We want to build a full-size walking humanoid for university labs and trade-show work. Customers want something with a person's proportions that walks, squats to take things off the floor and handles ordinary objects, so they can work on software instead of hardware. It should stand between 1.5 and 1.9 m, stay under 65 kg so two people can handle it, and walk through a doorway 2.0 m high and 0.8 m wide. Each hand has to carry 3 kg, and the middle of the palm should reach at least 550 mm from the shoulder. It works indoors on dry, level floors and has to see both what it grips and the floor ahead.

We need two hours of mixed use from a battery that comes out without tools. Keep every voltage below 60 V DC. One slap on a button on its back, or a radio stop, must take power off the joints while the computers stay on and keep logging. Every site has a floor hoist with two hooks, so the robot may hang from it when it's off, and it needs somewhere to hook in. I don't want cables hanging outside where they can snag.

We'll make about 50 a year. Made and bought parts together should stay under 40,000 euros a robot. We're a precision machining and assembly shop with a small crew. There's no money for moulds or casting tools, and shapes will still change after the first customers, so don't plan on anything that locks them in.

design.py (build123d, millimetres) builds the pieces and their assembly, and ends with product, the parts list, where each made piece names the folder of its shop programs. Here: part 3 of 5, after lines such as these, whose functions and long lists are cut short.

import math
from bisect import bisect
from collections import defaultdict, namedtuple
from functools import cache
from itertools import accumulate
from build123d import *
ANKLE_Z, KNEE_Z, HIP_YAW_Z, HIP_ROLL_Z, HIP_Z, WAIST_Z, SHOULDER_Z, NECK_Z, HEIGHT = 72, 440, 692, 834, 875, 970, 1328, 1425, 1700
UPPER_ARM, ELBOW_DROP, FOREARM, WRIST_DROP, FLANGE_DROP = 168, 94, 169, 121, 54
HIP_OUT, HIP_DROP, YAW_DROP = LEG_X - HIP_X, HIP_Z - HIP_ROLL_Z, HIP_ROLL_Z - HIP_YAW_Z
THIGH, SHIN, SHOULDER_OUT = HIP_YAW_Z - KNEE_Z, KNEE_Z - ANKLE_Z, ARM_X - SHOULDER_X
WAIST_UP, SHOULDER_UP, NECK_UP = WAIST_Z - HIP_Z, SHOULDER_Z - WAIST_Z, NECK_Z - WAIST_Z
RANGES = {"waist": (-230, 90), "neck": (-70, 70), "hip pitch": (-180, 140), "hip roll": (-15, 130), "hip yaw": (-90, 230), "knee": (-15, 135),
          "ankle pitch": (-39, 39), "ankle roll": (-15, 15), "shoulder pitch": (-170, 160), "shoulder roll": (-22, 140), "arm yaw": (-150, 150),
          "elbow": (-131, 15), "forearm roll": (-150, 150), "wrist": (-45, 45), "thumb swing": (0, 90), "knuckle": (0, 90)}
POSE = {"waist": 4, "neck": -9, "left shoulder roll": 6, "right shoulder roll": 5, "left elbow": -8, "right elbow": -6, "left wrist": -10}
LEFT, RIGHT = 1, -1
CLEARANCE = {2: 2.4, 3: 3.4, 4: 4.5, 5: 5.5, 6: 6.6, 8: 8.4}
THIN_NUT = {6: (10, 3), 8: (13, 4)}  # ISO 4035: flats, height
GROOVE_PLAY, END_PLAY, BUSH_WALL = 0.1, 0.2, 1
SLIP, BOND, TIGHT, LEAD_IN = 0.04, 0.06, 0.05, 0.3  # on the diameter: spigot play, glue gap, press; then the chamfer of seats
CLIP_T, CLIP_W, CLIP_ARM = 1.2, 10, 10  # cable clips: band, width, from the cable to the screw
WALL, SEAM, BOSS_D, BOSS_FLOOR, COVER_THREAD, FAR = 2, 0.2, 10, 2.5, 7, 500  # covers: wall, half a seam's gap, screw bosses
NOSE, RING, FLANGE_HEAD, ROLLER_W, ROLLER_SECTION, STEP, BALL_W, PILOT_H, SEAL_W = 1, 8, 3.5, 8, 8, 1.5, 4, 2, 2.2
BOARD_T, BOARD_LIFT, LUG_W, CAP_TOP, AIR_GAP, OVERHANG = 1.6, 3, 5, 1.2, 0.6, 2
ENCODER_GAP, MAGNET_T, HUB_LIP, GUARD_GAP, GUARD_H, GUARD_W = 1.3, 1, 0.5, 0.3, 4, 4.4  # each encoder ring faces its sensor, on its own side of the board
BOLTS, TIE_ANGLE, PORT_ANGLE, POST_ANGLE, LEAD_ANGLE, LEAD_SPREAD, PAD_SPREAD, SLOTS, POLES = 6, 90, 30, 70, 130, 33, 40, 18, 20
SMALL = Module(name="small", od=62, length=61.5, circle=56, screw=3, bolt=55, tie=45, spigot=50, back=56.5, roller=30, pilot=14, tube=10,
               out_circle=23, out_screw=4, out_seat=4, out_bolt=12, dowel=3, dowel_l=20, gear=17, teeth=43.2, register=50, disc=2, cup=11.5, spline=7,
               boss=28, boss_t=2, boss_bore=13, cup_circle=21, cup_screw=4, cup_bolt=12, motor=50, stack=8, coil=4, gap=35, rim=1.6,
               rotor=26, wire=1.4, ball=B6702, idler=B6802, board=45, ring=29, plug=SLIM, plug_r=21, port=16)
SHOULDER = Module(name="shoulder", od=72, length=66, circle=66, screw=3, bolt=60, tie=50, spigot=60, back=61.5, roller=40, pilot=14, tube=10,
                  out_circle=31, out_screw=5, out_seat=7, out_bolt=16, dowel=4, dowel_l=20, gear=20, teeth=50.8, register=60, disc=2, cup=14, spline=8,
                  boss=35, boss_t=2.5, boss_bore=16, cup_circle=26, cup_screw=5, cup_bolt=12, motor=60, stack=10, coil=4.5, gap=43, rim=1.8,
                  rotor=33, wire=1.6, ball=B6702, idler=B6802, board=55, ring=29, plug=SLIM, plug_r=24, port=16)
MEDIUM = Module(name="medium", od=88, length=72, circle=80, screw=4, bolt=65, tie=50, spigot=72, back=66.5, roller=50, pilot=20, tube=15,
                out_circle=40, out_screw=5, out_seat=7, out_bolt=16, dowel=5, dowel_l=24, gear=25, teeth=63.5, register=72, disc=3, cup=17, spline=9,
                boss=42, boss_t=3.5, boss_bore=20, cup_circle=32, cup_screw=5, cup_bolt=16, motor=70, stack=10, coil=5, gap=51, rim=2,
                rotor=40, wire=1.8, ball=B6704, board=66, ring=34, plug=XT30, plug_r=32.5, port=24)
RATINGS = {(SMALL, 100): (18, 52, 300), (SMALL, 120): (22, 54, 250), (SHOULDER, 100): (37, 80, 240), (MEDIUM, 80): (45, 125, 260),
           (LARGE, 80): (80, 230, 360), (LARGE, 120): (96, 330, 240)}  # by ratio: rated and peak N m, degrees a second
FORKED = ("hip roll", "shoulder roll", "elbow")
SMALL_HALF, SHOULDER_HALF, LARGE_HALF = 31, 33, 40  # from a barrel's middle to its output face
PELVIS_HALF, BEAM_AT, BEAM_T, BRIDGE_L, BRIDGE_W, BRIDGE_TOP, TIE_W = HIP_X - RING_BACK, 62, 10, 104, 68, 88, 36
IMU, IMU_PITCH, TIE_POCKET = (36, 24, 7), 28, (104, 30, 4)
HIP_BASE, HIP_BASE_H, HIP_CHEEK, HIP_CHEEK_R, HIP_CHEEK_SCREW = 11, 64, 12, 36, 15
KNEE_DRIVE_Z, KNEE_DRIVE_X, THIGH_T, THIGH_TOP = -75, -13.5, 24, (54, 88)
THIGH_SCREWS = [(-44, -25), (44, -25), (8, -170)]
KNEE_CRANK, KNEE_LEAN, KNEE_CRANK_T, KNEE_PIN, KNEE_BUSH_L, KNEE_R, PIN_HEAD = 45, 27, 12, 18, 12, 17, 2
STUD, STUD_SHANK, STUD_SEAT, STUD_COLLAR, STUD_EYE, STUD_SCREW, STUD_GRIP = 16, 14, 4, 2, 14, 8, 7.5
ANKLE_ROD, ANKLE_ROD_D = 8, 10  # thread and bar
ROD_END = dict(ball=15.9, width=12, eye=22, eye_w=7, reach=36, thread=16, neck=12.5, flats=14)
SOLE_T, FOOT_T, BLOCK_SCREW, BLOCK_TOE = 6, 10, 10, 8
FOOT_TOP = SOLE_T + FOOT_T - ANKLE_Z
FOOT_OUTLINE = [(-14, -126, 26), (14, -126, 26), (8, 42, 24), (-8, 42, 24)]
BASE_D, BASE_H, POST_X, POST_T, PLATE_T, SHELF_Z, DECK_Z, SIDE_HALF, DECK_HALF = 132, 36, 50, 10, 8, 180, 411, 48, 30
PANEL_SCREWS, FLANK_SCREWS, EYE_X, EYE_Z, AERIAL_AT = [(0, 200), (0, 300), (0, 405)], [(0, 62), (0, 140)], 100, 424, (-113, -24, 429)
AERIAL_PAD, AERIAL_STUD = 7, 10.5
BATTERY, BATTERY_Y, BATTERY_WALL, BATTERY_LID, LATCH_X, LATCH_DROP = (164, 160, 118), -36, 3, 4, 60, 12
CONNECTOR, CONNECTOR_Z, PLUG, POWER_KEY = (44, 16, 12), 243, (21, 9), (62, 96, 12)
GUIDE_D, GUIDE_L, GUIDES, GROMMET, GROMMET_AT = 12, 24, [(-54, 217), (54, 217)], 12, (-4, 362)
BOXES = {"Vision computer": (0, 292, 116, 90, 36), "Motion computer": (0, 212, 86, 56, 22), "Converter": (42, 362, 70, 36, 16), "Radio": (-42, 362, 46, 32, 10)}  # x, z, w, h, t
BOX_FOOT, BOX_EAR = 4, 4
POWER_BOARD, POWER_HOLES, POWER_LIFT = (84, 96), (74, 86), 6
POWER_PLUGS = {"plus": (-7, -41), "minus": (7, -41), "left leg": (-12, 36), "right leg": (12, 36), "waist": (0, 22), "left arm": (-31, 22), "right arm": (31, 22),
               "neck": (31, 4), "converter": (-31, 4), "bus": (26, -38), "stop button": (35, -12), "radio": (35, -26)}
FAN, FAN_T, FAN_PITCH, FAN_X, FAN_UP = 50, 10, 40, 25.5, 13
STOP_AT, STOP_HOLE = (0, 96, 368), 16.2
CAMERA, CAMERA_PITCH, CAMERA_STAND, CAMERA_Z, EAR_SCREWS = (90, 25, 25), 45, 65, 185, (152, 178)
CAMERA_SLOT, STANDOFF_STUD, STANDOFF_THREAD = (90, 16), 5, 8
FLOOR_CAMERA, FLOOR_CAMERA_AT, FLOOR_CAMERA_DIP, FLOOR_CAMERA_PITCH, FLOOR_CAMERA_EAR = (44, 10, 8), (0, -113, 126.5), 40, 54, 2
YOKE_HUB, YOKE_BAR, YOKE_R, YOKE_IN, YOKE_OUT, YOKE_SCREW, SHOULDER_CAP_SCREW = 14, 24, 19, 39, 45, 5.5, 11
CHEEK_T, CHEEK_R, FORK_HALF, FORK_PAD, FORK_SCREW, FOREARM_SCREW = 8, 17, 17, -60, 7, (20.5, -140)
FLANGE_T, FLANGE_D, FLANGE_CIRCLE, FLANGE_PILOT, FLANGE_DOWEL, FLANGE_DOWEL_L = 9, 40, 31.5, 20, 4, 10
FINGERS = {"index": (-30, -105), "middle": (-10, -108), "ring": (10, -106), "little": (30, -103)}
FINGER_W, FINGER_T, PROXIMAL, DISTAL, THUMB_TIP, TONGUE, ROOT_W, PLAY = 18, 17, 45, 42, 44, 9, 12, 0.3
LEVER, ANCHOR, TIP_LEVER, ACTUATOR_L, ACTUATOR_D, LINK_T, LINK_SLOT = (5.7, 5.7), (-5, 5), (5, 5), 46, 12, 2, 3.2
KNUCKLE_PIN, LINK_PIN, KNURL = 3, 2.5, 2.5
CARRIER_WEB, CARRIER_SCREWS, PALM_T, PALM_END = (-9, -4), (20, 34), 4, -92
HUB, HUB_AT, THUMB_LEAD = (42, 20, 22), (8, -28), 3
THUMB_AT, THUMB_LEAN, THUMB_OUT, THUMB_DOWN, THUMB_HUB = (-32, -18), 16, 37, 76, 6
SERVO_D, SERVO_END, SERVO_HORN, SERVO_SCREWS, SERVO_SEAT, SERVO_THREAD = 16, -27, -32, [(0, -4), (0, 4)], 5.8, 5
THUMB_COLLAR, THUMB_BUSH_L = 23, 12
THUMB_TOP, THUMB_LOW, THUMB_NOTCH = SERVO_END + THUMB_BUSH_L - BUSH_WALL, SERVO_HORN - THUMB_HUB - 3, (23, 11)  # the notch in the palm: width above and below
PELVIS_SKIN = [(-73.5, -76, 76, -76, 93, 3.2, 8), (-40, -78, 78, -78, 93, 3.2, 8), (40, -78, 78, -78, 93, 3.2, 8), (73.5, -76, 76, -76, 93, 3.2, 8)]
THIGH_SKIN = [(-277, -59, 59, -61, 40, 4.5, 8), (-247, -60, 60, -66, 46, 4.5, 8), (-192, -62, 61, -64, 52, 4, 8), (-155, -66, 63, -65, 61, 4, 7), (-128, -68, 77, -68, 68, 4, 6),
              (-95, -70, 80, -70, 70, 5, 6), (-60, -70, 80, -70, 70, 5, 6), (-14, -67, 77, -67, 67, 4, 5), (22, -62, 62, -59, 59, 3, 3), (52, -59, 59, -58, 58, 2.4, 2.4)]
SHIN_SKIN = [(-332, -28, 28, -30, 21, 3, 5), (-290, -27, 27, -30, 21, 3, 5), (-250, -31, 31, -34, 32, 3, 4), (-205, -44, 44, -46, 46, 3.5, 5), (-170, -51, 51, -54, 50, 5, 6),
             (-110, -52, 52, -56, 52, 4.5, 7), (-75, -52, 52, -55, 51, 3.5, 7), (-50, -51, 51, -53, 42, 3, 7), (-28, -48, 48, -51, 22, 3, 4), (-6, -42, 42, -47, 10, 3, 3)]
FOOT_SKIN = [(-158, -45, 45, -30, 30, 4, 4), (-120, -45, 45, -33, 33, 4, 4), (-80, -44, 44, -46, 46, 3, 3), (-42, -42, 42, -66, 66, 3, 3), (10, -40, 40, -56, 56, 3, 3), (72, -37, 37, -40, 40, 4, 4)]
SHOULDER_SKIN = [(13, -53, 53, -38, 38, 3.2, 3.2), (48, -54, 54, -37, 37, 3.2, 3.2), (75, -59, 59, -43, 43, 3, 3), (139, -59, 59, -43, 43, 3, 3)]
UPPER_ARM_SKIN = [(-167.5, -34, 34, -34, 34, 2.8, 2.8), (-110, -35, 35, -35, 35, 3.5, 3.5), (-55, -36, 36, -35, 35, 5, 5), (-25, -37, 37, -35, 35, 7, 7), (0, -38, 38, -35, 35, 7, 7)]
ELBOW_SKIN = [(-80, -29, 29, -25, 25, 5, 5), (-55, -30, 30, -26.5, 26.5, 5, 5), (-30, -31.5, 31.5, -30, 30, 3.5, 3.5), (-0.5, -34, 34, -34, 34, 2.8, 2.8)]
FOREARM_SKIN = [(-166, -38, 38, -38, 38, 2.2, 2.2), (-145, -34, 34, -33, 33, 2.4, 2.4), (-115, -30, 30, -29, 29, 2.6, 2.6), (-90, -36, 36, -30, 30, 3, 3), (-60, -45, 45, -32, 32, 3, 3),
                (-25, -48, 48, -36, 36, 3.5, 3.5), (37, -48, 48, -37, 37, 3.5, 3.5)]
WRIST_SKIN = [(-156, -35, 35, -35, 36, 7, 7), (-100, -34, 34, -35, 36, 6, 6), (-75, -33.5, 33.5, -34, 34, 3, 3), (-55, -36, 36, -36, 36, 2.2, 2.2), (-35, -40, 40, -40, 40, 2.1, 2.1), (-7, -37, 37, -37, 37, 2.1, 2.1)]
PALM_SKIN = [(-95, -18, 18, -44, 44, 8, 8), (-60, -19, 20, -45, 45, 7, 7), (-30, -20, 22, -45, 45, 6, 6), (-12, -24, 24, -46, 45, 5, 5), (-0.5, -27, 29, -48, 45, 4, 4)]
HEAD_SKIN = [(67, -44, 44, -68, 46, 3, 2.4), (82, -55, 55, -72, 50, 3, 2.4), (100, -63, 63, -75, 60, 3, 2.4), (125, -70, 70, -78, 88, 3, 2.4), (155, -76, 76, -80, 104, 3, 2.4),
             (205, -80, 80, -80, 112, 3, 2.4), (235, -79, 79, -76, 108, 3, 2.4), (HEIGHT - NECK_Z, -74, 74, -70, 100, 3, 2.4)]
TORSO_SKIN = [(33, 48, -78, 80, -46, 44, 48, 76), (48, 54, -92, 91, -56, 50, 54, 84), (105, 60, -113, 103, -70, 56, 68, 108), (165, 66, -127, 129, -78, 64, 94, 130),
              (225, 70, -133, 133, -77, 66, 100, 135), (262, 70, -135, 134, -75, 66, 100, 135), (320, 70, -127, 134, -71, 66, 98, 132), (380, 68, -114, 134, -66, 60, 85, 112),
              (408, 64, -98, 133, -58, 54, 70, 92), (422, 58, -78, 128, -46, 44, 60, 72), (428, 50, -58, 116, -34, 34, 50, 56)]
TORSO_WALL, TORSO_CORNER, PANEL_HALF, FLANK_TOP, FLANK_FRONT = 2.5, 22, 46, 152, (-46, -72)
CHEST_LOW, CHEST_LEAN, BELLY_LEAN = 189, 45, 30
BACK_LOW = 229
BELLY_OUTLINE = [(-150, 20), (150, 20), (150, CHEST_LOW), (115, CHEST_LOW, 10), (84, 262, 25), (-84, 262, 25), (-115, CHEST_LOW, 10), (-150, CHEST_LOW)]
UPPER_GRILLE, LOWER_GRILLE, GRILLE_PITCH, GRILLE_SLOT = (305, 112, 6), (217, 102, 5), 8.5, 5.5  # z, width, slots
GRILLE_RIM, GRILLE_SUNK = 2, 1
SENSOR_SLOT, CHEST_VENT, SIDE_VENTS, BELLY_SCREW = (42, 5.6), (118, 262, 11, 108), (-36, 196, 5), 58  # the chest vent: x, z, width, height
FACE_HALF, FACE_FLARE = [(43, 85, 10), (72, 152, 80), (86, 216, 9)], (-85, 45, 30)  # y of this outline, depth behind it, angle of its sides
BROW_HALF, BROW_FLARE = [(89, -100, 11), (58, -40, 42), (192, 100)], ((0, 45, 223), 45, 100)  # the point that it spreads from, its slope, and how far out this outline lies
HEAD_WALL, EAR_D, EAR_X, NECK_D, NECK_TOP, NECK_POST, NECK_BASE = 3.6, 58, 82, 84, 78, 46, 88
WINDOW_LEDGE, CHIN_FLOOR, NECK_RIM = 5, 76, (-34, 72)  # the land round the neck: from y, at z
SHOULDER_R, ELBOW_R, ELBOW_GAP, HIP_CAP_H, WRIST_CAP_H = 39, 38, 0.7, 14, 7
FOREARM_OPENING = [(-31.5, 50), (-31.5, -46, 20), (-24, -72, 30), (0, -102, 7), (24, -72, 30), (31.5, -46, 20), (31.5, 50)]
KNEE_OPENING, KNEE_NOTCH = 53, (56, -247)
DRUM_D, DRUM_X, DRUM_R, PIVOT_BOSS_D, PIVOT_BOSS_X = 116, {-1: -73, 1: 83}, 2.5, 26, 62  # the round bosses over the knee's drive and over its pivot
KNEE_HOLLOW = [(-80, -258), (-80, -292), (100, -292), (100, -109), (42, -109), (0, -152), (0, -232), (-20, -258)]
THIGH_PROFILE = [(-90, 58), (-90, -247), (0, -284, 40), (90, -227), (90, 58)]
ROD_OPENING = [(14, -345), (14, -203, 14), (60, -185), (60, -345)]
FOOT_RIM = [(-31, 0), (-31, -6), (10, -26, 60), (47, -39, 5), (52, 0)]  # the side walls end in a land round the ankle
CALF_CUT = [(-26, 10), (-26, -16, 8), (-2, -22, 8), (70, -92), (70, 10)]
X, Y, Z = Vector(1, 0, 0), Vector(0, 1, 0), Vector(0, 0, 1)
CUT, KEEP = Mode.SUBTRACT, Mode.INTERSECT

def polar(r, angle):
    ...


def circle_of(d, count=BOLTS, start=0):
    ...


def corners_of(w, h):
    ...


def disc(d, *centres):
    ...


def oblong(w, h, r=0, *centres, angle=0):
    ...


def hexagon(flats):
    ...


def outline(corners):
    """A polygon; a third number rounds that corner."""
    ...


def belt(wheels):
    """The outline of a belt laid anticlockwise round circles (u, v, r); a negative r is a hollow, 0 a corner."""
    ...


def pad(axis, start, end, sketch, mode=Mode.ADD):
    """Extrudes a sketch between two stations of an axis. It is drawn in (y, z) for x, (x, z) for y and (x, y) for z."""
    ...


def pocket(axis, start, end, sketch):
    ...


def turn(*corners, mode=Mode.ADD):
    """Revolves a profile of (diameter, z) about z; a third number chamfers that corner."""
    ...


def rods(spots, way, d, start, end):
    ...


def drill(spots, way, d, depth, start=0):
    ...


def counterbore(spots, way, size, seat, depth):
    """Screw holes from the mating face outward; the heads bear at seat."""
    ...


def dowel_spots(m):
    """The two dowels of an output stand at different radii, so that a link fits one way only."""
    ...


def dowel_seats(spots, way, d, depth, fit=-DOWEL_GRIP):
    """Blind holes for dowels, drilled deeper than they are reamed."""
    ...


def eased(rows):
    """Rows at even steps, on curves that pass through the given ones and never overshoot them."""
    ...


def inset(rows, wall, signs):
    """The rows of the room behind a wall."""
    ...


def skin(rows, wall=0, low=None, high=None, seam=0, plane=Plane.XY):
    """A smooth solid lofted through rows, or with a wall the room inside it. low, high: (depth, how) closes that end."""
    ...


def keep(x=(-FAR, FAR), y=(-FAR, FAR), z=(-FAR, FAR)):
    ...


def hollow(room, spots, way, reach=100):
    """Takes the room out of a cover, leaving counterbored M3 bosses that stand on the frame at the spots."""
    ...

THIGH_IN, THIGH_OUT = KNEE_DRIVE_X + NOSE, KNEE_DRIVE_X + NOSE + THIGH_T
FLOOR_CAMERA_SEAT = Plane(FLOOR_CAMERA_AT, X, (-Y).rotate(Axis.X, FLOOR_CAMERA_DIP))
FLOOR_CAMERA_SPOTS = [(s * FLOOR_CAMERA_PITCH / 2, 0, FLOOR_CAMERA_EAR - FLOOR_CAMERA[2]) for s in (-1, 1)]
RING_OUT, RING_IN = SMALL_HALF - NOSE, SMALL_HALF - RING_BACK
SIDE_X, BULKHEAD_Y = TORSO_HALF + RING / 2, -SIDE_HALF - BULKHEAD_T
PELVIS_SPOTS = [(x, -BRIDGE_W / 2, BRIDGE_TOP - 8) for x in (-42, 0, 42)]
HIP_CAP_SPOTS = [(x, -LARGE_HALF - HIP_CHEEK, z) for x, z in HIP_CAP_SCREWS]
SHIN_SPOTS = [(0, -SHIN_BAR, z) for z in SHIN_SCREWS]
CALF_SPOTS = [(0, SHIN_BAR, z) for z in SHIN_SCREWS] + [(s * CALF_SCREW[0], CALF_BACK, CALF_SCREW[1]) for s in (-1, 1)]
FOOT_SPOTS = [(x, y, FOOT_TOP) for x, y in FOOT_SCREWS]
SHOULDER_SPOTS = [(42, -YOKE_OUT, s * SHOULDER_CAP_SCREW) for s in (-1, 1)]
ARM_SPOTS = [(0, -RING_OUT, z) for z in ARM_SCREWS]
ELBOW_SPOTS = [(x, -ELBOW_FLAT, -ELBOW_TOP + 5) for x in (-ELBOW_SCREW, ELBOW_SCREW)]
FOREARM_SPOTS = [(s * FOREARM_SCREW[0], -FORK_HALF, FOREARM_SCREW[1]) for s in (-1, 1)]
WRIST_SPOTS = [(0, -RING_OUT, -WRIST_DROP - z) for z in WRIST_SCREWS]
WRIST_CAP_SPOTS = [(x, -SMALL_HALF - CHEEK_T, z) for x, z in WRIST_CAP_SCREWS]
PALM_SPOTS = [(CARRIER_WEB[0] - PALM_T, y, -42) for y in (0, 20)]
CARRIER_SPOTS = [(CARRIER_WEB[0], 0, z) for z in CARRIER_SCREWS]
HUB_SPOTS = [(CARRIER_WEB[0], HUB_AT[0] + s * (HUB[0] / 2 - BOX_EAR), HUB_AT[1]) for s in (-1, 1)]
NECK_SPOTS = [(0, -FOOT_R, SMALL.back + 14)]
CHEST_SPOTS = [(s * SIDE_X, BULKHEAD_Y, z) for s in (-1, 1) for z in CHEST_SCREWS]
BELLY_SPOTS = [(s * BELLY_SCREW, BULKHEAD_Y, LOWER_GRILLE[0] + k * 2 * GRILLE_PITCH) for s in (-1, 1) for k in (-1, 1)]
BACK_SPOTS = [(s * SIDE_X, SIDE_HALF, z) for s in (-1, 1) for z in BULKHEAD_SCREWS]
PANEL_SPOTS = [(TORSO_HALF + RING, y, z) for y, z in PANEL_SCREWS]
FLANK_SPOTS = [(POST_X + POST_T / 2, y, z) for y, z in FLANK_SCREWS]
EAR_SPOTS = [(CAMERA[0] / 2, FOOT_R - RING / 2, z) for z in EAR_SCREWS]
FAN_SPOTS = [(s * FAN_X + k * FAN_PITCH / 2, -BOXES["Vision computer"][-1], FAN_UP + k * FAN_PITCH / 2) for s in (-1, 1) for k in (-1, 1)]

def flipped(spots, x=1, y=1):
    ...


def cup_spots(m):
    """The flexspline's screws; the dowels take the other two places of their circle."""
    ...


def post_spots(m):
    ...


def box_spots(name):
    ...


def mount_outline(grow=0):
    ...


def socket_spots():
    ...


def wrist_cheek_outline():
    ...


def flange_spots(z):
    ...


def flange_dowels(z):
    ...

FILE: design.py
# ======== Hand
def make_palm_frame(side):
    face, edge = CARRIER_WEB[0], [(30, 0), (30, -FLANGE_T), (22, -FLANGE_T, 7.5), (22, -20, 7.5), (36, -34, 10), (36, PALM_END, 4)]
    with BuildPart() as frame:
        pad("z", -FLANGE_T, 0, belt([(0, 0, FLANGE_D / 2), (face - 2, 26, 5), (*THUMB_AT, SERVO_D / 2 + 1.5), (face - 2, -26, 5)]))
        pad("z", 0, PILOT_H, disc(FLANGE_PILOT - SLIP))
        pad("x", face - PALM_T, face, outline(edge + [(-y, *rest) for y, *rest in edge[::-1]]))
        drill(flange_spots(PILOT_H), -Z, 5, FLANGE_T + PILOT_H)
        dowel_seats(flange_dowels(0), -Z, FLANGE_DOWEL, FLANGE_DOWEL_L / 2)
        counterbore([(THUMB_AT[0] + v, THUMB_AT[1], -FLANGE_T) for _, v in SERVO_SCREWS], Z, 3, SERVO_SEAT, FLANGE_T)
        pocket("x", face - PALM_T, face, disc(CLEARANCE[3], *[(y, z + up) for y, z in FINGERS.values() for up in CARRIER_SCREWS]))
        drill(PALM_SPOTS, X, 3, PALM_T)
        drill(HUB_SPOTS, -X, 3, PALM_T)
    return frame.part if side == LEFT else mirror(frame.part, Plane.YZ)


def make_finger_carrier():
    tail = (LEVER[0], LEVER[1] + ACTUATOR_L)
    with BuildPart() as carrier:
        pad("y", -FINGER_W / 2, FINGER_W / 2, outline([(CARRIER_WEB[0], -4.5, 7), (10, -4.5, 9), (10, tail[1] + 4), (CARRIER_WEB[0], tail[1] + 4)]))
        pocket("x", CARRIER_WEB[1], FAR, oblong(ROOT_W + 2 * PLAY, FAR))
        pocket("x", *CARRIER_WEB, oblong(ROOT_W + 2 * PLAY, 26, 3.5))
        pocket("y", -FAR, FAR, disc(KNUCKLE_PIN))
        pocket("y", -FAR, FAR, disc(LINK_PIN, ANCHOR, tail))
        pocket("x", *CARRIER_WEB, disc(3, *[(0, z) for z in CARRIER_SCREWS]))
    return carrier.part


def finger_root():
    """The tongue that turns in the carrier, with the lever that the actuator pushes."""
    pad("y", -ROOT_W / 2, ROOT_W / 2, belt([(0, 0, 3.8), (0, -14, 3.8), (4, -14, 3), (*LEVER, 3.2)]))
    pocket("y", -LINK_SLOT / 2, LINK_SLOT / 2, oblong(40, 34))
    pocket("y", -FAR, FAR, disc(KNUCKLE_PIN + 0.2))
    pocket("y", -FAR, FAR, disc(LINK_PIN, LEVER))


def fingertip(length):
    w, t = FINGER_W / 2, FINGER_T / 2
    return skin([(-length, 1 - t, t - 3, 1.5 - w, w - 1.5, 2.5, 2.5), (-22, -t, t - 0.5, 0.3 - w, w - 0.3, 3, 3), (-11, -t, t, -w, w, 3, 3)], low=(8, "dome"))


def make_proximal_phalanx():
    with BuildPart() as phalanx:
        pad("z", -11, -PROXIMAL - FINGER_T, oblong(FINGER_T, FINGER_W, 5))
        pad("y", -FINGER_W, FINGER_W, belt([(0, 0, 12), (0, -PROXIMAL, 7)]), KEEP)
        finger_root()
        pocket("z", 0, -PROXIMAL, oblong(FINGER_T - 4, LINK_SLOT))
        pocket("y", -TONGUE / 2 - PLAY, TONGUE / 2 + PLAY, oblong(40, 24, 0, (0, -PROXIMAL)))
        pocket("y", -FAR, FAR, disc(KNUCKLE_PIN, (0, -PROXIMAL)))
    return phalanx.part


def make_distal_phalanx():
    with BuildPart() as phalanx:
        add(fingertip(DISTAL))
        pad("y", -TONGUE / 2, TONGUE / 2, belt([(0, 0, 5), (0, -13, 5), (*TIP_LEVER, 3.2)]))
        pocket("y", -LINK_T / 2 - PLAY, LINK_T / 2 + PLAY, oblong(40, 21))
        pocket("y", -FAR, FAR, disc(KNUCKLE_PIN + 0.2))
        pocket("y", -FAR, FAR, disc(LINK_PIN, TIP_LEVER))
    return phalanx.part


def make_thumb_tip():
    with BuildPart() as tip:
        add(fingertip(THUMB_TIP))
        finger_root()
    return tip.part


def make_finger_link():
    span = math.dist(ANCHOR, (TIP_LEVER[0], TIP_LEVER[1] - PROXIMAL))
    with BuildPart() as link:
        pad("z", 0, LINK_T, belt([(0, 0, 2.6), (5, -5.5, -4), (span - 5, -5.5, -4), (span, 0, 2.6), (span - 5, 5.5, -4), (5, 5.5, -4)]))
        pocket("z", 0, LINK_T, disc(LINK_PIN + 0.1, (0, 0), (span, 0)))
    return link.part


def thumb_place():
    """The thumb's knuckle on its swinging base: it leans out along x."""
    return Location((THUMB_OUT, 0, -THUMB_DOWN), (0, -THUMB_LEAN, 0))


def make_thumb_base():
    """Its collar turns on the servo's case, so that the servo's output carries torque only."""
    top = LEVER[1] + ACTUATOR_L + 4
    with BuildPart() as sleeve:
        pad("z", 13, top + 3, oblong(28, FINGER_W + 4.6, 5, (2, 0)))
        fillet(sleeve.edges().group_by(Axis.Z)[-1], 2.5)
    with BuildPart() as room:
        pad("z", 0, top + 0.5, oblong(23, FINGER_W + 2 * PLAY, 0, (CARRIER_WEB[0] + 11.5, 0)))
        add(rods(CARRIER_SPOTS, -X, CLEARANCE[3], 0, 4))
        add(rods([(THUMB_LEAD, 0, top)], Z, 4, 0, 4))  # cable way
    with BuildPart() as base:
        pad("z", SERVO_HORN - THUMB_HUB, SERVO_HORN, belt([(0, 0, THUMB_COLLAR / 2), (22, 0, 10.5)]))
        pad("z", SERVO_HORN, THUMB_TOP, disc(THUMB_COLLAR))
        add(thumb_place() * sleeve.part)
        add(thumb_place() * room.part, mode=CUT)
        pocket("z", SERVO_HORN, THUMB_TOP, disc(SERVO_D + 2 * BUSH_WALL))
        pocket("z", SERVO_HORN - THUMB_HUB, SERVO_HORN, disc(CLEARANCE[3], *SERVO_SCREWS))
    return base.part


def make_hand_controller():
    w, h, t = HUB
    with BuildPart() as box:
        pad("x", 0, BOX_FOOT, oblong(w, h, 3))
        pad("x", BOX_FOOT, t, oblong(w - 4 * BOX_EAR, h, 2))
        pocket("x", 0, BOX_FOOT, disc(CLEARANCE[3], *[(y - HUB_AT[0], 0) for _, y, _ in HUB_SPOTS]))
    return box.part


def make_thumb_servo_case():
    with BuildPart() as case:
        turn((0, -FLANGE_T), (SERVO_D, -FLANGE_T, LEAD_IN), (SERVO_D, SERVO_END), (8.1, SERVO_END), (8.1, SERVO_END + 2), (12.1, SERVO_END + 2), (12.1, SERVO_END + 6), (0, SERVO_END + 6))
        pocket("z", -FLANGE_T, -FLANGE_T - SERVO_THREAD, disc(3, *SERVO_SCREWS))
    return case.part


def make_thumb_servo_output():
    top = SERVO_END - PLAY
    with BuildPart() as output:
        turn((0, SERVO_HORN), (SERVO_D - 1, SERVO_HORN), (SERVO_D - 1, top), (8, top), (8, SERVO_END + 2.05), (12, SERVO_END + 2.05), (12, SERVO_END + 5.95), (0, SERVO_END + 5.95))
        pocket("z", SERVO_HORN, SERVO_HORN + SERVO_THREAD, disc(3, *SERVO_SCREWS))
    return output.part


def make_finger_actuator_case():
    with BuildPart() as case:
        pad("z", 8 - ACTUATOR_L, 3, oblong(ACTUATOR_D, ACTUATOR_D, 3))
        pocket("z", 8 - ACTUATOR_L, -14, disc(4.1))
        pocket("y", -FAR, FAR, disc(LINK_PIN + 0.1))
    return case.part


def make_finger_actuator_rod():
    with BuildPart() as rod:
        pad("z", 16 - ACTUATOR_L, -14, disc(4))
        pad("y", -1.3, 1.3, belt([(0, -ACTUATOR_L, 2.6), (1.5, 4 - ACTUATOR_L, 0), (1.5, 16 - ACTUATOR_L, 0), (-1.5, 16 - ACTUATOR_L, 0), (-1.5, 4 - ACTUATOR_L, 0)]))
        pocket("y", -FAR, FAR, disc(LINK_PIN + 0.1, (0, -ACTUATOR_L)))
    return rod.part


# ======== Covers of pelvis and legs
FRONT, REAR = (-FAR, -SEAM), (SEAM, FAR)


def make_pelvis_cover():
    shape = dict(low=(11, "flat"), high=(11, "flat"), seam=1, plane=Plane.YZ)
    with BuildPart() as cover:
        add(skin(PELVIS_SKIN, **shape))
        keep(y=FRONT)
        hollow(skin(PELVIS_SKIN, TORSO_WALL, **shape), PELVIS_SPOTS, -Y)
        for s in (-1, 1):
            pocket("x", s * 54, s * FAR, mount_outline(0.5))
        pocket("z", BRIDGE_TOP, FAR, disc(MEDIUM.flange + 8))
    return cover.part


def make_hip_cap(way=-1):
    """The silver cap on a cheek of the hip yoke; way is -1 on the drive's side and 1 on the idler's."""
    face = LARGE_HALF + HIP_CHEEK
    rim = [(21, 9, 17), (20, -32, 16), (HIP_OUT, -HIP_DROP, HIP_CHEEK_R + 1), (42, -17, 39)]
    with BuildPart() as room:
        pad("y", -face, WALL - face - HIP_CAP_H, belt([(x, z, r - WALL) for x, z, r in rim]))
        fillet(room.edges().group_by(Axis.Y)[0], 11 - WALL)
    with BuildPart() as cap:
        pad("y", -face, -face - HIP_CAP_H, belt(rim))
        fillet(cap.edges().group_by(Axis.Y)[0], 11)
        hollow(room.part, HIP_CAP_SPOTS, -Y)
    return cap.part if way < 0 else mirror(cap.part, Plane.XZ)


def thigh_spots(way):
    return [(THIGH_OUT if way > 0 else THIGH_IN, y, z) for y, z in THIGH_SCREWS]


@cache
def thigh_shell(way):
    drum = (0, KNEE_DRIVE_Z)
    with BuildPart() as shell:
        for d, centre, face, r in ((PIVOT_BOSS_D, (0, -THIGH), way * PIVOT_BOSS_X, 1), (DRUM_D, drum, DRUM_X[way], DRUM_R)):
            pad("x", way * KNEE_OPENING, face, disc(d, centre))
            fillet(shell.edges().group_by(Axis.X)[-(way > 0)], r)
        add(skin(THIGH_SKIN, seam=1 + way))
        keep(x=REAR if way > 0 else FRONT)
        hollow(skin(THIGH_SKIN, WALL, seam=1 + way), thigh_spots(way), X * way)
        pocket("x", 0, DRUM_X[way] - way * WALL, disc(DRUM_D - 2 * WALL, drum))
        pocket("x", -KNEE_OPENING, KNEE_OPENING, outline(KNEE_HOLLOW))  # the calf folds in here
        pocket("y", -FAR, -20, oblong(KNEE_NOTCH[0], 60, 6, (0, KNEE_NOTCH[1] - 30)))
        pad("x", -FAR, FAR, outline(THIGH_PROFILE), KEEP)
    return shell.part


def make_outer_thigh_shell(side):
    return thigh_shell(1) if side == LEFT else mirror(thigh_shell(1), Plane.YZ)


def make_inner_thigh_shell(side):
    return thigh_shell(-1) if side == LEFT else mirror(thigh_shell(-1), Plane.YZ)


def make_shin_shell():
    with BuildPart() as shell:
        add(skin(SHIN_SKIN))
        keep(y=FRONT)
        hollow(skin(SHIN_SKIN, WALL), SHIN_SPOTS, -Y)
        pocket("x", -FAR, FAR, outline(CALF_CUT))
    return shell.part

def make_calf_shell():
    with BuildPart() as shell:
        add(skin(SHIN_SKIN))
        keep(y=REAR)
        hollow(skin(SHIN_SKIN, WALL), CALF_SPOTS, Y)
        pocket("x", -FAR, FAR, outline(CALF_CUT))
        for s in (-1, 1):  # the ankle rods come out here
            pocket("y", 0, FAR, outline([(s * x, *rest) for x, *rest in ROD_OPENING]))
    return shell.part


def make_foot_shell(way):
    """Toe and heel part at the ankle, so that they come off with the foot in place."""
    low = SOLE_T - ANKLE_Z
    shape = dict(low=(26, "flat"), high=(26, "flat"), seam=1, plane=Plane((0, 0, low), x_dir=X, z_dir=Y))
    with BuildPart() as shell:
        add(skin(FOOT_SKIN, **shape))
        keep(y=REAR if way > 0 else FRONT, z=(low + 0.5, FAR))
        hollow(skin(FOOT_SKIN, WALL, **shape), FOOT_SPOTS, Z)
        pocket("z", low, FOOT_TOP, belt([(x, y, r + PLAY) for x, y, r in FOOT_OUTLINE]))
        pocket("z", FOOT_TOP + 14, FAR, outline([(-23, -34, 10), (23, -34, 10), (33, 10, 20), (33, 49, 6), (-33, 49, 6), (-33, 10, 20)]))
        pocket("x", -FAR, FAR, outline(FOOT_RIM))
    return shell.part


# ======== Covers of the arm
@cache
def make_shoulder_cap(way=-1):
    if way > 0:
        return mirror(make_shoulder_cap(), Plane.XZ)
    shape = dict(high=(44, "dome"), seam=1, plane=Plane.YZ)
    low, high = RANGES["shoulder roll"]
    with BuildPart() as cap:
        add(skin(SHOULDER_SKIN, **shape))
        keep(y=FRONT)
        hollow(skin(SHOULDER_SKIN, WALL, **shape), SHOULDER_SPOTS, -Y)
        for angle in (low, (low + high) / 2, high):  # the arm swings between the caps
            u, v = polar(200, angle - 90)
            pocket("y", 1 - YOKE_IN, YOKE_IN - 1, belt([(SHOULDER_OUT, 0, SHOULDER_R + 1), (SHOULDER_OUT + u, v, 36)]))
    return cap.part


def make_upper_arm_shell():
    half = YOKE_IN - 2.5
    with BuildPart() as shell:
        pad("y", -half, half, disc(2 * SHOULDER_R))
        fillet(shell.edges().filter_by(GeomType.CIRCLE), 3)
        add(skin(UPPER_ARM_SKIN))
        keep(y=FRONT)
        hollow(skin(UPPER_ARM_SKIN, WALL), ARM_SPOTS, -Y)
        pocket("y", WALL - half, 0, disc(2 * (SHOULDER_R - WALL)))
        pocket("y", -FAR, 0, disc(SHOULDER.flange + 2))
    return shell.part


def make_elbow_shell():
    half = SMALL_HALF - ELBOW_GAP
    with BuildPart() as shell:
        pad("x", -half, half, disc(2 * ELBOW_R, (0, -ELBOW_DROP)))
        fillet(shell.edges().filter_by(GeomType.CIRCLE), 3)
        add(skin(ELBOW_SKIN))
        keep(y=FRONT)
        hollow(skin(ELBOW_SKIN, WALL), ELBOW_SPOTS, -Y)
        pocket("x", WALL - half, half - WALL, disc(2 * (ELBOW_R - WALL), (0, -ELBOW_DROP)))
        pocket("x", -FAR, FAR, disc(SMALL.od + 2, (0, -ELBOW_DROP)))
    return shell.part


def make_forearm_shell():
    ends = dict(high=(37, "x"))
    with BuildPart() as shell:
        add(skin(FOREARM_SKIN, **ends))
        keep(y=FRONT)
        hollow(skin(FOREARM_SKIN, WALL, **ends), FOREARM_SPOTS, -Y)
        pocket("y", -FAR, 0, outline(FOREARM_OPENING))
    return shell.part


def make_wrist_shell(way):
    ends = dict(low=(35, "y"))
    with BuildPart() as shell:
        add(skin(WRIST_SKIN, **ends))
        keep(y=REAR if way > 0 else FRONT)
        hollow(skin(WRIST_SKIN, WALL, **ends), flipped(WRIST_SPOTS, y=-way), Y * way)
        if way < 0:  # the hand bracket swings in front
            pocket("y", -FAR, 0, disc(SMALL.od + 1, (0, -WRIST_DROP)))
            pocket("y", -FAR, -RING_OUT, belt([(0, -WRIST_DROP, SMALL.od / 2 + 1.5), (-80, -WRIST_DROP - 40, 0), (80, -WRIST_DROP - 40, 0)]))
    return shell.part


def make_wrist_cap():
    face = -SMALL_HALF - CHEEK_T
    with BuildPart() as cap:
        pad("y", face, face - WRIST_CAP_H + 1.5, wrist_cheek_outline())
        fillet(cap.edges().group_by(Axis.Y)[0], 2.5)
        pad("y", face, face - WRIST_CAP_H, disc(SMALL.od - 8))
        fillet(cap.edges().group_by(Axis.Y)[0], 1)
        pocket("y", face, face - 4, oblong(10, FLANGE_DROP + 10, 0, (0, -FLANGE_DROP / 2)))  # cable way
        pocket("y", face, face - WRIST_CAP_H + WALL, disc(SMALL.od - 14))
        counterbore(WRIST_CAP_SPOTS, -Y, 3, BOSS_FLOOR, WRIST_CAP_H)
    return cap.part


@cache
def make_palm_shell(side):
    if side == RIGHT:
        return mirror(make_palm_shell(LEFT), Plane.YZ)
    y, (wide, narrow) = THUMB_AT[1], THUMB_NOTCH
    with BuildPart() as shell:
        add(skin(PALM_SKIN, seam=1))
        hollow(skin(PALM_SKIN, WALL, seam=1), PALM_SPOTS, -X)
        pocket("x", -FAR, -12, oblong(54, 2 * FLANGE_T + 1, 0, (-6, 0)))  # the thumb's ear comes through
        pocket("z", THUMB_LOW, 0, disc(THUMB_COLLAR + 3, THUMB_AT))
        pocket("x", -FAR, -12, outline([(y - wide / 2, 0), (y - narrow / 2, THUMB_LOW, 3), (y + narrow / 2, THUMB_LOW, 3), (y + wide / 2, 0)]))  # the wall is open behind the thumb's collar
        pocket("x", -FAR, 0, oblong(26, 36, 4, (-27, 0)))  # the thumb's leads
    return shell.part


# ======== Covers of torso and head
@cache
def torso_skin(wall=0):
    rows = inset(TORSO_SKIN, wall, (-0.4, 1, -1, 0.4, -0.4, -0.4, -1))
    rows = [(rows[0][0] + wall, *rows[0][1:]), *rows[1:-1], (rows[-1][0] - wall, *rows[-1][1:])]
    sections = []
    for z, front_w, front, half, start, end, back_w, back in eased(rows):
        right = [(front_w, front), (half, start), (half, end), (back_w, back)]
        corners = [(x, y, TORSO_CORNER - wall) for x, y in right + [(-x, y) for x, y in right[::-1]]]
        sections.append(Plane.XY.offset(z) * outline(corners).wire())
    return Solid.make_loft(sections)


def grille(z, width, slots):
    """What a grille takes out of a cover: a sunk panel, and the slots in it."""
    with BuildPart() as panel:
        pad("y", -FAR, BULKHEAD_Y, oblong(width + 2 * GRILLE_RIM, (slots - 1) * GRILLE_PITCH + GRILLE_SLOT + 2 * GRILLE_RIM, 3, (0, z)))
        add(torso_skin(GRILLE_SUNK), mode=CUT)
        pad("y", -FAR, BULKHEAD_Y, oblong(width, GRILLE_SLOT, 2, *[(0, z + (k - (slots - 1) / 2) * GRILLE_PITCH) for k in range(slots)]))
    return panel.part


def leaning(cover, angle):
    """The two largest covers are built as they stand across the printer's bed."""
    with BuildPart() as turned:
        add(cover, rotation=(angle, 0, 0))
    return turned.part


def make_chest_shell():
    (x, z, w, h), slots = CHEST_VENT, grille(*UPPER_GRILLE)
    with BuildPart() as shell:
        add(torso_skin())
        keep(y=(-FAR, -PANEL_HALF - SEAM))
        pocket("y", -FAR, 0, Pos(0, 2 * SEAM) * outline(BELLY_OUTLINE))
        pocket("y", -FAR, 0, oblong(w, h, 4, (-x, z), (x, z)))
        hollow(torso_skin(TORSO_WALL), CHEST_SPOTS, -Y)
        add(slots, mode=CUT)
    return leaning(shell.part, CHEST_LEAN)


def flank_outline(gap=0):
    low, high = FLANK_FRONT
    return outline([(low - gap, 0), (FAR, 0), (FAR, BACK_LOW - SEAM), (PANEL_HALF + SEAM, BACK_LOW - SEAM), (PANEL_HALF + SEAM, FLANK_TOP + gap), (high - gap, FLANK_TOP + gap, 8 + gap)])


def make_belly_plate():
    slots, view, ears = grille(*LOWER_GRILLE), FLOOR_CAMERA_SEAT.z_dir, [FLOOR_CAMERA_SEAT.from_local_coords(spot) for spot in FLOOR_CAMERA_SPOTS]
    with BuildPart() as plate:
        add(torso_skin())
        pad("y", -FAR, -PANEL_HALF - SEAM, outline(BELLY_OUTLINE), KEEP)
        hollow(torso_skin(TORSO_WALL).cut(*rods(ears, view, 8, 0, 20)), BELLY_SPOTS, -Y)
        pocket("x", -FAR, FAR, flank_outline(2 * SEAM))
        add(slots, mode=CUT)
        extrude(FLOOR_CAMERA_SEAT * oblong(*SENSOR_SLOT, 3), amount=20, mode=CUT)
        drill(ears, view, 2.3, 8.5)
        pocket("z", 0, BASE_H + 1, disc(BASE_D + 1))
    return leaning(plate.part, BELLY_LEAN)


@cache
def make_flank(side):
    if side == RIGHT:
        return mirror(make_flank(LEFT), Plane.YZ)
    with BuildPart() as flank:
        add(torso_skin())
        pad("x", SEAM, FAR, flank_outline(), KEEP)
        hollow(torso_skin(TORSO_WALL), FLANK_SPOTS, X)
        pocket("z", 0, BASE_H + 1, disc(BASE_D + 1))
        pocket("y", 0, FAR, battery_opening())
    return flank.part


def battery_opening():
    return oblong(BATTERY[0] + 2, BATTERY[2] + LATCH_DROP + 2, 6, (0, SHELF_Z + (BATTERY[2] - LATCH_DROP) / 2))


def make_side_panel(side):
    y, z, count = SIDE_VENTS
    with BuildPart() as panel:
        add(torso_skin())
        keep(x=REAR if side == LEFT else FRONT, y=(SEAM - PANEL_HALF, PANEL_HALF - SEAM), z=(FLANK_TOP + 2 * SEAM, FAR))
        hollow(torso_skin(TORSO_WALL), flipped(PANEL_SPOTS, x=side), X * side)
        pocket("x", -FAR, FAR, disc(MEDIUM.flange + 4, (0, SHOULDER_UP)))
        pocket("x", -FAR, FAR, oblong(11, 4, 2, *[(y, z + 14 * k) for k in range(count)]))
        pocket("z", DECK_Z, FAR, disc(NECK_BASE + 1))
        pocket("z", DECK_Z, FAR, disc(24, (side * EYE_X, 0)))
        if side == RIGHT:
            pad("z", AERIAL_AT[2] - AERIAL_PAD, AERIAL_AT[2], disc(16, AERIAL_AT[:2]))
            pocket("z", DECK_Z, FAR, disc(CLEARANCE[6], AERIAL_AT[:2]))
    return panel.part


def make_back_shell():
    with BuildPart() as shell:
        add(torso_skin())
        keep(y=(PANEL_HALF + SEAM, FAR), z=(BACK_LOW + SEAM, FAR))
        hollow(torso_skin(TORSO_WALL).cut(*rods([STOP_AT], Y, 54, -WALL, 60)), BACK_SPOTS, Y)
        pocket("y", 0, FAR, battery_opening())
        drill([STOP_AT], Y, 50, 60)
        drill([STOP_AT], -Y, STOP_HOLE, WALL)
    return shell.part


@cache
def head_skin(wall=0):
    return skin(HEAD_SKIN, wall, low=(7, "flat"), high=(26, "dome"), seam=1)


def both_halves(half, less=0):
    return outline([(side * (x - less), *rest) for side in (1, -1) for x, *rest in half[::side]])


def face_window(shrink=0):
    """What the face takes out of the head. Its sides flare, as the brow's do, so that they meet the skin nearly square."""
    front, depth, flare = FACE_FLARE
    sections = [Plane.XZ.offset(-front - y) * both_halves(FACE_HALF, y * math.tan(math.radians(flare))) for y in (0, depth)]
    return Solid.make_loft([section.wire().offset_2d(-shrink) if shrink else section.wire() for section in sections], ruled=True)


def brow_window(shrink=0):
    root, lean, reach = BROW_FLARE
    plane = Plane(root, X, (-Y).rotate(Axis.X, -lean)).offset(2 * shrink)
    return Solid.make_loft([plane.offset(reach * f) * both_halves([[v * f for v in corner] for corner in BROW_HALF]).wire() for f in (0.1, 1.2)], ruled=True)


@cache
def make_head_shell(side):
    if side == RIGHT:
        return mirror(make_head_shell(LEFT), Plane.YZ)
    ear, (y, z) = (EAR_SPOTS[0][1], sum(EAR_SCREWS) / 2), NECK_RIM
    with BuildPart() as room:
        add(head_skin(HEAD_WALL))
        keep(z=(CHIN_FLOOR, FAR))
    with BuildPart() as shell:
        pad("x", 50, EAR_X, disc(EAR_D, ear))
        fillet(shell.edges().group_by(Axis.X)[-1], 2)
        add(head_skin())
        keep(x=REAR)
        hollow(room.part, EAR_SPOTS, X)
        for window in (face_window, brow_window):
            add(window() - head_skin(WALL), mode=CUT)
            add(window(WINDOW_LEDGE), mode=CUT)
        pocket("z", 0, NECK_TOP + 1, disc(NECK_D + 1))
        pocket("y", y, FAR, oblong(FAR, 2 * z))
    return shell.part


def pane(window, slot=None):
    with BuildPart() as glass:
        add(head_skin())
        add(window(PLAY), mode=KEEP)
        add(head_skin(WALL - 0.1), mode=CUT)
        if slot:
            pocket("y", -FAR, 0, oblong(*slot, 6, (0, CAMERA_Z)))  # the camera looks out here
    return glass.part


def make_visor():
    return pane(face_window, CAMERA_SLOT)


def make_brow_window():
    return pane(brow_window)


def make_neck_sleeve():
    with BuildPart() as room:
        turn((0, 0), (SMALL.spigot + 2, 0), (SMALL.spigot + 2, 4), (NECK_D - 2 * WALL, 4, 6), (NECK_D - 2 * WALL, FAR), (0, FAR))
    with BuildPart() as sleeve:
        pad("z", NOSE, NECK_TOP, disc(NECK_D))
        fillet(sleeve.edges().group_by(Axis.Z)[0], 12)
        keep(y=FRONT)
        hollow(room.part, NECK_SPOTS, -Y)
    return sleeve.part


# ======== Battery, boards and bought electrics
def lid_spots():
    return [(x, BATTERY[1] - BATTERY_LID, BATTERY[2] / 2 + z) for x, z in corners_of(BATTERY[0] - 10, BATTERY[2] - 10)]


def make_battery_case():
    w, depth, h = BATTERY
    with BuildPart() as case:
        pad("y", 0, depth - BATTERY_LID, oblong(w, h, 5, (0, h / 2)))
        pocket("y", BATTERY_WALL, depth, oblong(w - 2 * BATTERY_WALL, h - 2 * BATTERY_WALL, 16, (0, h / 2)))
        pocket("y", 0, BATTERY_WALL, oblong(30, 18, 3, (0, CONNECTOR_Z - SHELF_Z)))
        drill(lid_spots(), -Y, 2.3, 14)
        pad("y", 0, -GUIDE_L, disc(GUIDE_D, *[(x, z - SHELF_Z) for x, z in GUIDES]))  # these enter the bulkhead before the plug meets its socket
        chamfer(case.edges().group_by(Axis.Y)[0], 3)
    return case.part


def make_battery_lid():
    w, depth, h = BATTERY
    latches = [(s * LATCH_X, -PLATE_T / 2) for s in (-1, 1)]
    with BuildPart() as lid:
        pad("y", depth - BATTERY_LID, depth, oblong(w, h + LATCH_DROP, 5, (0, (h - LATCH_DROP) / 2)))
        pad("x", -45, 45, outline([(depth, 84), (depth + 11, 80, 3), (depth + 11, 62), (depth + 8, 62), (depth + 8, 76), (depth, 76)]))  # finger grip
        drill(lid_spots(), Y, CLEARANCE[3], BATTERY_LID)
        pocket("y", 0, depth, disc(CLEARANCE[4] + 0.5, *latches))
        pocket("y", 0, depth, disc(POWER_KEY[2] + 2, POWER_KEY[:2]))
    return lid.part


def plug_outline(play=0):
    """Two corners are cut off, so that it fits one way only."""
    u, v = (size / 2 + play for size in PLUG)
    return outline([(-u, -v), (u - 3, -v), (u, 3 - v), (u, v - 3), (u - 3, v), (-u, v)])


def make_cell_block():
    w, depth, h = BATTERY
    with BuildPart() as block:
        pad("y", BATTERY_WALL, depth - BATTERY_LID, oblong(w - 2 * BATTERY_WALL - 0.4, h - 2 * BATTERY_WALL - 0.4, 16, (0, h / 2)))
        pad("y", -8, BATTERY_WALL, Pos(0, CONNECTOR_Z - SHELF_Z) * plug_outline())
        pad("y", depth - BATTERY_LID, depth - 1, disc(POWER_KEY[2], POWER_KEY[:2]))
    return block.part


def make_battery_socket():
    w, h, t = CONNECTOR
    with BuildPart() as socket:
        pad("y", 0, BOX_FOOT, oblong(w, h, 3))
        pad("y", BOX_FOOT, t, oblong(26, 14, 3))
        pocket("y", BOX_FOOT, t, plug_outline(0.1))
        pocket("y", 0, BOX_FOOT, disc(CLEARANCE[3], *[(x, 0) for x, _ in socket_spots()]))
    return socket.part


def make_electronics(name):
    """A bought box with a screw ear at each end; the computers carry fins."""
    x, z, w, h, t = BOXES[name]
    with BuildPart() as box:
        pad("y", 0, -BOX_FOOT, oblong(w, h, 3))
        pad("y", -BOX_FOOT, -t, oblong(w - 4 * BOX_EAR, h, 2))
        pocket("y", 0, -BOX_FOOT, disc(CLEARANCE[3], *[(u - x, v - z) for u, v in box_spots(name)]))
        if "computer" in name:
            pocket("y", -t, -0.6 * t, oblong(4, h, 0, *[(7 * k * s, 0) for k in range(2, w // 20 + 1) for s in (-1, 1)]))
        if name == "Vision computer":
            drill(FAN_SPOTS, Y, 3, 8)
    return box.part


def make_power_board():
    with BuildPart() as board:
        pad("z", 0, BOARD_T, oblong(*POWER_BOARD))
        pocket("z", 0, BOARD_T, disc(3.2, *corners_of(*POWER_HOLES)))
        pocket("z", 0, BOARD_T, disc(4.4, POWER_PLUGS["plus"], POWER_PLUGS["minus"]))  # battery leads
    return board.part


def make_inertial_unit():
    with BuildPart() as unit:
        pad("y", 0, 2, oblong(*IMU[:2], 2))
        pad("y", 2, IMU[2], oblong(20, IMU[1], 2))
        pocket("y", 0, 2, disc(CLEARANCE[3], (-IMU_PITCH / 2, 0), (IMU_PITCH / 2, 0)))
    return unit.part


def make_camera_standoff():
    with BuildPart() as standoff:
        pad("z", 0, CAMERA_STAND, hexagon(5.5))
        pad("z", CAMERA_STAND, CAMERA_STAND + STANDOFF_STUD, disc(3))
        pocket("z", 0, STANDOFF_THREAD, disc(3))
    return standoff.part


def make_depth_camera():
    with BuildPart() as camera:
        pad("y", 0, -CAMERA[1], oblong(CAMERA[0], CAMERA[2], CAMERA[2] / 2))
        pocket("y", -CAMERA[1], 1 - CAMERA[1], disc(9, (-32, 0), (-14, 0), (18, 0), (33, 0)))
        pocket("y", 0, -6, disc(3, (-CAMERA_PITCH / 2, 0), (CAMERA_PITCH / 2, 0)))
    return camera.part


def make_floor_camera():
    """Looks down through the belly's slot, at a bench and at the floor from half a metre ahead."""
    w, h, t = FLOOR_CAMERA
    with BuildPart() as camera:
        pad("z", -t, 0, oblong(w, h, 2))
        pad("z", -t, FLOOR_CAMERA_EAR - t, oblong(FLOOR_CAMERA_PITCH + 2 * BOX_EAR, h, 2))
        pocket("z", -0.5, 0, disc(4, (-12, 0), (0, 0), (12, 0)))
        drill(FLOOR_CAMERA_SPOTS, -Z, CLEARANCE[3], FLOOR_CAMERA_EAR)
    return camera.part


def make_fan():
    with BuildPart() as fan:
        pad("z", 0, FAN_T, oblong(FAN, FAN, 4))
        pocket("z", 0, FAN_T, disc(FAN - 3))
        pocket("z", 0, FAN_T, disc(CLEARANCE[3], *corners_of(FAN_PITCH, FAN_PITCH)))
        pad("z", 0, FAN_T - 1, disc(FAN / 2))
        pad("z", 0, 1.5, oblong(FAN - 1, 3))
        with Locations((0, 0, FAN_T / 2 + 0.5)), PolarLocations(16.5, 7):  # the impeller is drawn at rest
            Box(11, 9, 0.8, rotation=(35, 0, 0))
    return fan.part


def make_stop_button():
    with BuildPart() as button:
        turn((0, -28), (15, -28), (15, -10), (16, -10), (16, 0), (20, 0), (20, 5), (14, 5), (14, 13), (30, 13), (30, 27, 4), (0, 27))
    return button.part


def make_aerial():
    with BuildPart() as aerial:
        turn((0, -AERIAL_STUD), (6, -AERIAL_STUD, LEAD_IN), (6, 0), (10, 0), (10, 4), (18, 4, 2), (18, 20, 4), (0, 20))
    return aerial.part


def make_lifting_eye():
    with BuildPart() as eye:  # DIN 580 M8
        turn((0, -13), (8, -13, 0.8), (8, 0), (20, 0), (20, 3), (14, 6), (0, 6))
        with Locations((0, 0, 18.2)):
            Torus(14, 4, rotation=(90, 0, 0))
    return eye.part


def make_thumb_screw():
    with BuildPart() as screw:  # DIN 653 M4 x 12
        turn((0, -12), (4, -12, 0.4), (4, 0), (16, 0, 0.4), (16, 3.5, 0.4), (0, 3.5))
    return screw.part


# ======== Putting it together: each copy gets its place, its body and its step of the order here
places, bodies = defaultdict(list), defaultdict(list)
joints, joins, loops, couples, drives, cables, tools = [], [], [], [], [], [], []


class Link(namedtuple("Link", "body frame")):
    """A moving body, seen from one frame on it."""

    def at(self, where):
        return Link(self.body, self.frame * (where if isinstance(where, Location) else Location(where)))

    def point(self, spot=(0, 0, 0)):
        return [round(v, 4) for v in (self.frame * Location(spot)).position]

    def way(self, vector):
        return [round(v, 6) for v in (self.frame * Location(vector)).position - self.frame.position]

    def joint(self, name, body, spot, axis, span=None, kind="hinge", flip=False):
        """The next body, in the pose in which the robot stands; flip turns its frame half round z."""
        here, angle = self.at(spot), POSE.get(name, 0)
        joints.append({"name": name, "type": kind, "on": self.body, "moves": body, "at": here.point(), "axis": here.way(axis)} | ({"range": [v - angle for v in span]} if span else {}))
        return Link(body, here.frame * Location((0, 0, 0), tuple(axis), angle) * Rot(0, 0, 180 * flip))


class Stage:
    """A sub-assembly and its steps."""

    def __init__(self, name):
        self.name, self.steps = name, []

    def put(self, piece, link, way=None, travel=30, spots=((0, 0, 0),), join=None, together=False):
        names = []
        for spot in spots:
            places[piece].append(link.at(spot).frame)
            names.append(f"{piece}-{len(places[piece])}")
        bodies[link.body] += names
        joins.extend([name, *join] for name in names if join)
        if together:
            self.steps[-1]["put"] += names
        else:
            self.steps.append({"put": names[:]} | ({"from": link.way(way), "travel": travel} if way is not None else {}))
        return names[0]

    def screws(self, piece, link, spots, way, seat_at=0, sunk=0):
        length = float(piece.rpartition("x")[2])
        self.put(piece, link, way, length + sunk + 1, [facing(Vector(spot) + way * seat_at, way) for spot in spots])

    def take(self, other, link, way, travel, then=None):
        way_in = {"from": link.way(way), "travel": travel} if then is None else {"path": [link.way(way * travel), link.way(then)]}
        self.steps += [{"group": other.name, "steps": other.steps}, {"put": ["@" + other.name]} | way_in]

    def cover(self, piece, link, spots, way, travel=60):
        name = self.put(piece, link, way, travel)
        self.screws("Button screw M3x8", link, spots, way, BOSS_FLOOR, travel - 15)
        return name

    def cover_pair(self, piece, link, spots):
        for angle in (0, 180):
            self.cover(piece, link.at(Rot(0, 0, angle)), spots, -Y)

    def bearing(self, b, outer, inner, way, housing):
        self.put(f"Bearing {b.name} outer ring", outer, way, join=(housing, "glue"))
        return self.put(f"Bearing {b.name} inner ring", inner, together=True)

    def clip(self, link, clip):
        self.put(f"Cable clip {clip.size}", link.at(clip.plane), Z, 8)
        self.screws("Button screw M4x8", link.at(clip.plane), [(CLIP_ARM, 0)], Z, 2 * CLIP_T)

    def dowels(self, link, holder, spots, d, length, way=Y):
        self.put(f"Pin {d}x{length}", link, way, length, [facing(Vector(spot) - way * (length / 2), way) for spot in spots], join=(holder, "press"))

    def circlip(self, d, pivot, grip):
        self.put(f"Circlip {d}", pivot.at((0, 0, grip + END_PLAY)), Z, 6)

    def stud(self, place, holder):
        self.put("Knee stud", place, Z, join=(holder, "press"))
        self.screws(f"Button screw M{STUD_SCREW}x22", place, [(0, 0)], -Z, STUD_COLLAR + STUD_GRIP, KNEE_CRANK_T - STUD_GRIP)

    def by_nose(self, unit):
        self.take(unit.stage, unit.case, Z, 50)
        self.screws(cap_screw(unit.m.screw, unit.m.bolt), unit.case, circle_of(unit.m.circle), Z, unit.m.back)

    def by_cap(self, unit):
        self.take(unit.stage, unit.case, -Z, 40)
        self.screws(cap_screw(unit.m.screw, unit.m.bolt), unit.case, circle_of(unit.m.circle), -Z, -unit.m.nose)

    def to_output(self, unit, extra=0, sunk=0, batches=(range(BOLTS),)):
        m = unit.m
        for batch in batches:
            self.screws(cap_screw(m.out_screw, m.out_bolt + extra), unit.output, [circle_of(m.out_circle)[k] for k in batch], -Z, m.out_seat + extra, sunk)

    def idler(self, piece, link, unit, screw, spots, way, seat_at):
        """Closes a fork: the cheek with its bearing goes over the module's trunnion."""
        cheek, z = Stage(f"{unit.stage.name} cheek"), (0, 0, unit.m.length + NOSE)
        joins.append([cheek.bearing(unit.m.idler, unit.output.at(z), unit.case.at(z), -Z, cheek.put(piece, link)), unit.cap, "press"])
        self.take(cheek, link, way, 20)
        self.screws(screw, link, spots, way, seat_at)


Unit = namedtuple("Unit", "m stage case output cap")


def facing(spot, way):
    return Location(Plane(spot, z_dir=way))


def cap_screw(size, length):
    return f"Cap screw M{size}x{length}"


def word(side):
    return "left" if side == LEFT else "right"


def joint_module(name, m, ratio, case, output, **through):
    """Builds the module that drives a joint, from the output end back; case and output are its plane on the two links.
    through: the axis and its ratings, where a crank and rod or the driver's current limit change them."""
    nose, size, stage, joint = m.name.capitalize(), m.core.name.capitalize(), Stage(f"{name} module"), next(j for j in joints if j["name"] == name)
    rotor, gear, core = case.joint(f"{name} rotor", f"{name} rotor", (0, 0, 0), Z), f"{m.gear}x{ratio}", (0, 0, m.extra)
    housing, rings = stage.put(f"{nose} gear housing", case), []
    for z in (m.head + k * ROLLER_W for k in range(m.rows)):
        stage.put(f"{size} roller outer ring", case.at((0, 0, z)), Z, 40, join=(housing, "press"))
        rings.append(stage.put(f"{size} roller inner ring", output.at((0, 0, z)), together=True))
    stage.put(f"{size} clamp ring", case.at(core), Z)
    flange = stage.put(f"{nose} output flange", output, -Z)
    joins.extend([flange, ring, "press"] for ring in rings)
    stage.put(f"{size} lip seal", case.at((0, 0, NOSE)), -Z, join=(housing, "press"))
    tube = stage.put(f"{size} output tube", output.at(core), Z, join=(flange, "press"))
    stage.put(f"Dowel {m.dowel}x{m.dowel_l}", output, Z, m.dowel_l + 10, [(x, y, m.boss_end - m.dowel_l) for x, y in dowel_spots(m)], join=(flange, "press"))
    stage.put(f"{size} cup disc", output.at(core), Z, m.length)
    cup = stage.put(f"Flexspline {gear}", output.at(core), Z, m.length)
    stage.screws(cap_screw(m.cup_screw, m.cup_bolt), output, cup_spots(m), Z, m.boss_end)
    stage.put(f"Circular spline {gear}", case.at(core), Z, m.length)  # liquid gasket on both faces keeps the grease in

    motor, spindle, end = Stage(f"{name} motor"), Stage(f"{name} spindle"), Stage(f"{name} end shield")
    shell = motor.put(f"{size} motor case", case.at(core))
    front = motor.bearing(m.ball, case.at((0, 0, m.front_ball)), rotor.at((0, 0, m.front_ball)), Z, shell)
    stator = motor.put(f"{size} stator", case.at((0, 0, m.stack_start)), Z, join=(shell, "glue"))
    shaft = spindle.put(f"{size} rotor shaft", rotor.at(core), join=(front, "press"))
    magnets = spindle.put(f"{size} rotor", rotor.at((0, 0, m.rotor_start)), Z, join=(shaft, "glue"))
    motor.take(spindle, case, Z, 50)
    shield = end.put(f"{size} end shield", case.at(core))
    rear = end.bearing(m.ball, case.at((0, 0, m.rear_ball)), rotor.at((0, 0, m.rear_ball)), -Z, shield)
    joins.append([rear, shaft, "press"])
    motor.take(end, case, Z, 20)
    wave = motor.put(f"Wave generator {gear}", rotor.at(core), -Z, join=(shaft, "press"))  # its bore is ground to H6
    motor.put(f"Tube seal {m.tube}", rotor.at(facing((0, 0, m.shaft_end), -Z)), -Z, join=(shaft, "press"))
    motor.put(f"Encoder ring {m.journal}", rotor.at((0, 0, m.shaft_end - MAGNET_T)), Z, join=(shaft, "glue"))
    stage.take(motor, case, Z, m.length)

    hub, forked = Stage(f"{name} encoder hub"), name.endswith(FORKED)
    stage.put(f"{size} heat pad", case.at((0, 0, m.shield_end)), Z, join=(shield, "glue"))
    stage.put(f"{size} driver board", case.at((0, 0, m.board_z)), Z, join=(stator, "solder"))
    hub.put(f"Encoder ring {m.journal}", output.at((0, 0, m.tube_end - MAGNET_T)), -Z, join=(hub.put(f"Encoder hub {m.tube}", output.at((0, 0, m.board_z))), "glue"))
    stage.take(hub, output, Z, 10)
    if forked:
        stage.put(f"{size} cable guard", case.at((0, 0, m.board_top)), Z)
    stage.screws(cap_screw(2, 6 + forked * GUARD_H), case, post_spots(m), Z, m.board_top + forked * GUARD_H)
    cap = stage.put(f"{size} {'trunnion' if forked else 'rear'} cap", case.at(core), Z)
    stage.screws(cap_screw(m.screw, m.tie), case, circle_of(m.circle, 2, TIE_ANGLE), Z, m.back)

    sense = round(Vector(joint["axis"]).dot(Vector(case.way(Z)))) * (1 if joint["on"] == case.body else -1)
    couples.append({"follows": f"{name} rotor", "drive": name, "ratio": -ratio * sense, "between": [wave, cup], "unit": True})
    drives.append({"joint": name, "by": [stator, magnets], "brake": False} | dict(zip(("rated", "peak", "speed"), RATINGS[m.core, ratio])) | through)
    return Unit(m, stage, case, output, cap)

def fit_rod(stage, name, piece, crank, lever, top, low, way):
    """An ankle's push rod between a crank and the heel. top, low: its balls, and way: the side that it comes from, in the crank link's frame."""
    size, span, rod = ANKLE_ROD, (top - low).length, Stage(name)
    body = crank.joint(name, name, top, X, kind="ball")._replace(frame=crank.frame)
    loops.append({"between": [name, lever], "at": crank.point(low), "axis": crank.way(X), "type": "ball"})
    along, ends = (top - low).normalized(), ((0, "", top, crank), (180, " left", low, crank._replace(body=lever)))
    middle = body.at(Plane((top + low) / 2, x_dir=X - along * along.X, z_dir=along))
    rod.put(piece, middle)
    for angle, hand, ball, owner in ends:
        end = middle.at(Rot(angle, 0, 0)).at(Location((0, 0, span / 2), (0, 0, 90)))
        rod.put(f"Thin nut M{size}{hand}", end.at((0, 0, -ROD_END["reach"] - THIN_NUT[size][1])), Z)
        rod.put(f"Rod end M{size}{hand}", end, Z)
        rod.put(f"Rod end ball M{size}{hand}", owner.at(Location(ball, (0, 0, 90))), together=True)
    stage.take(rod, crank, way, 30)
    for _, _, ball, owner in ends:
        stage.screws(f"Button screw M{size}x22", owner, [ball], way, ROD_END["width"] / 2)
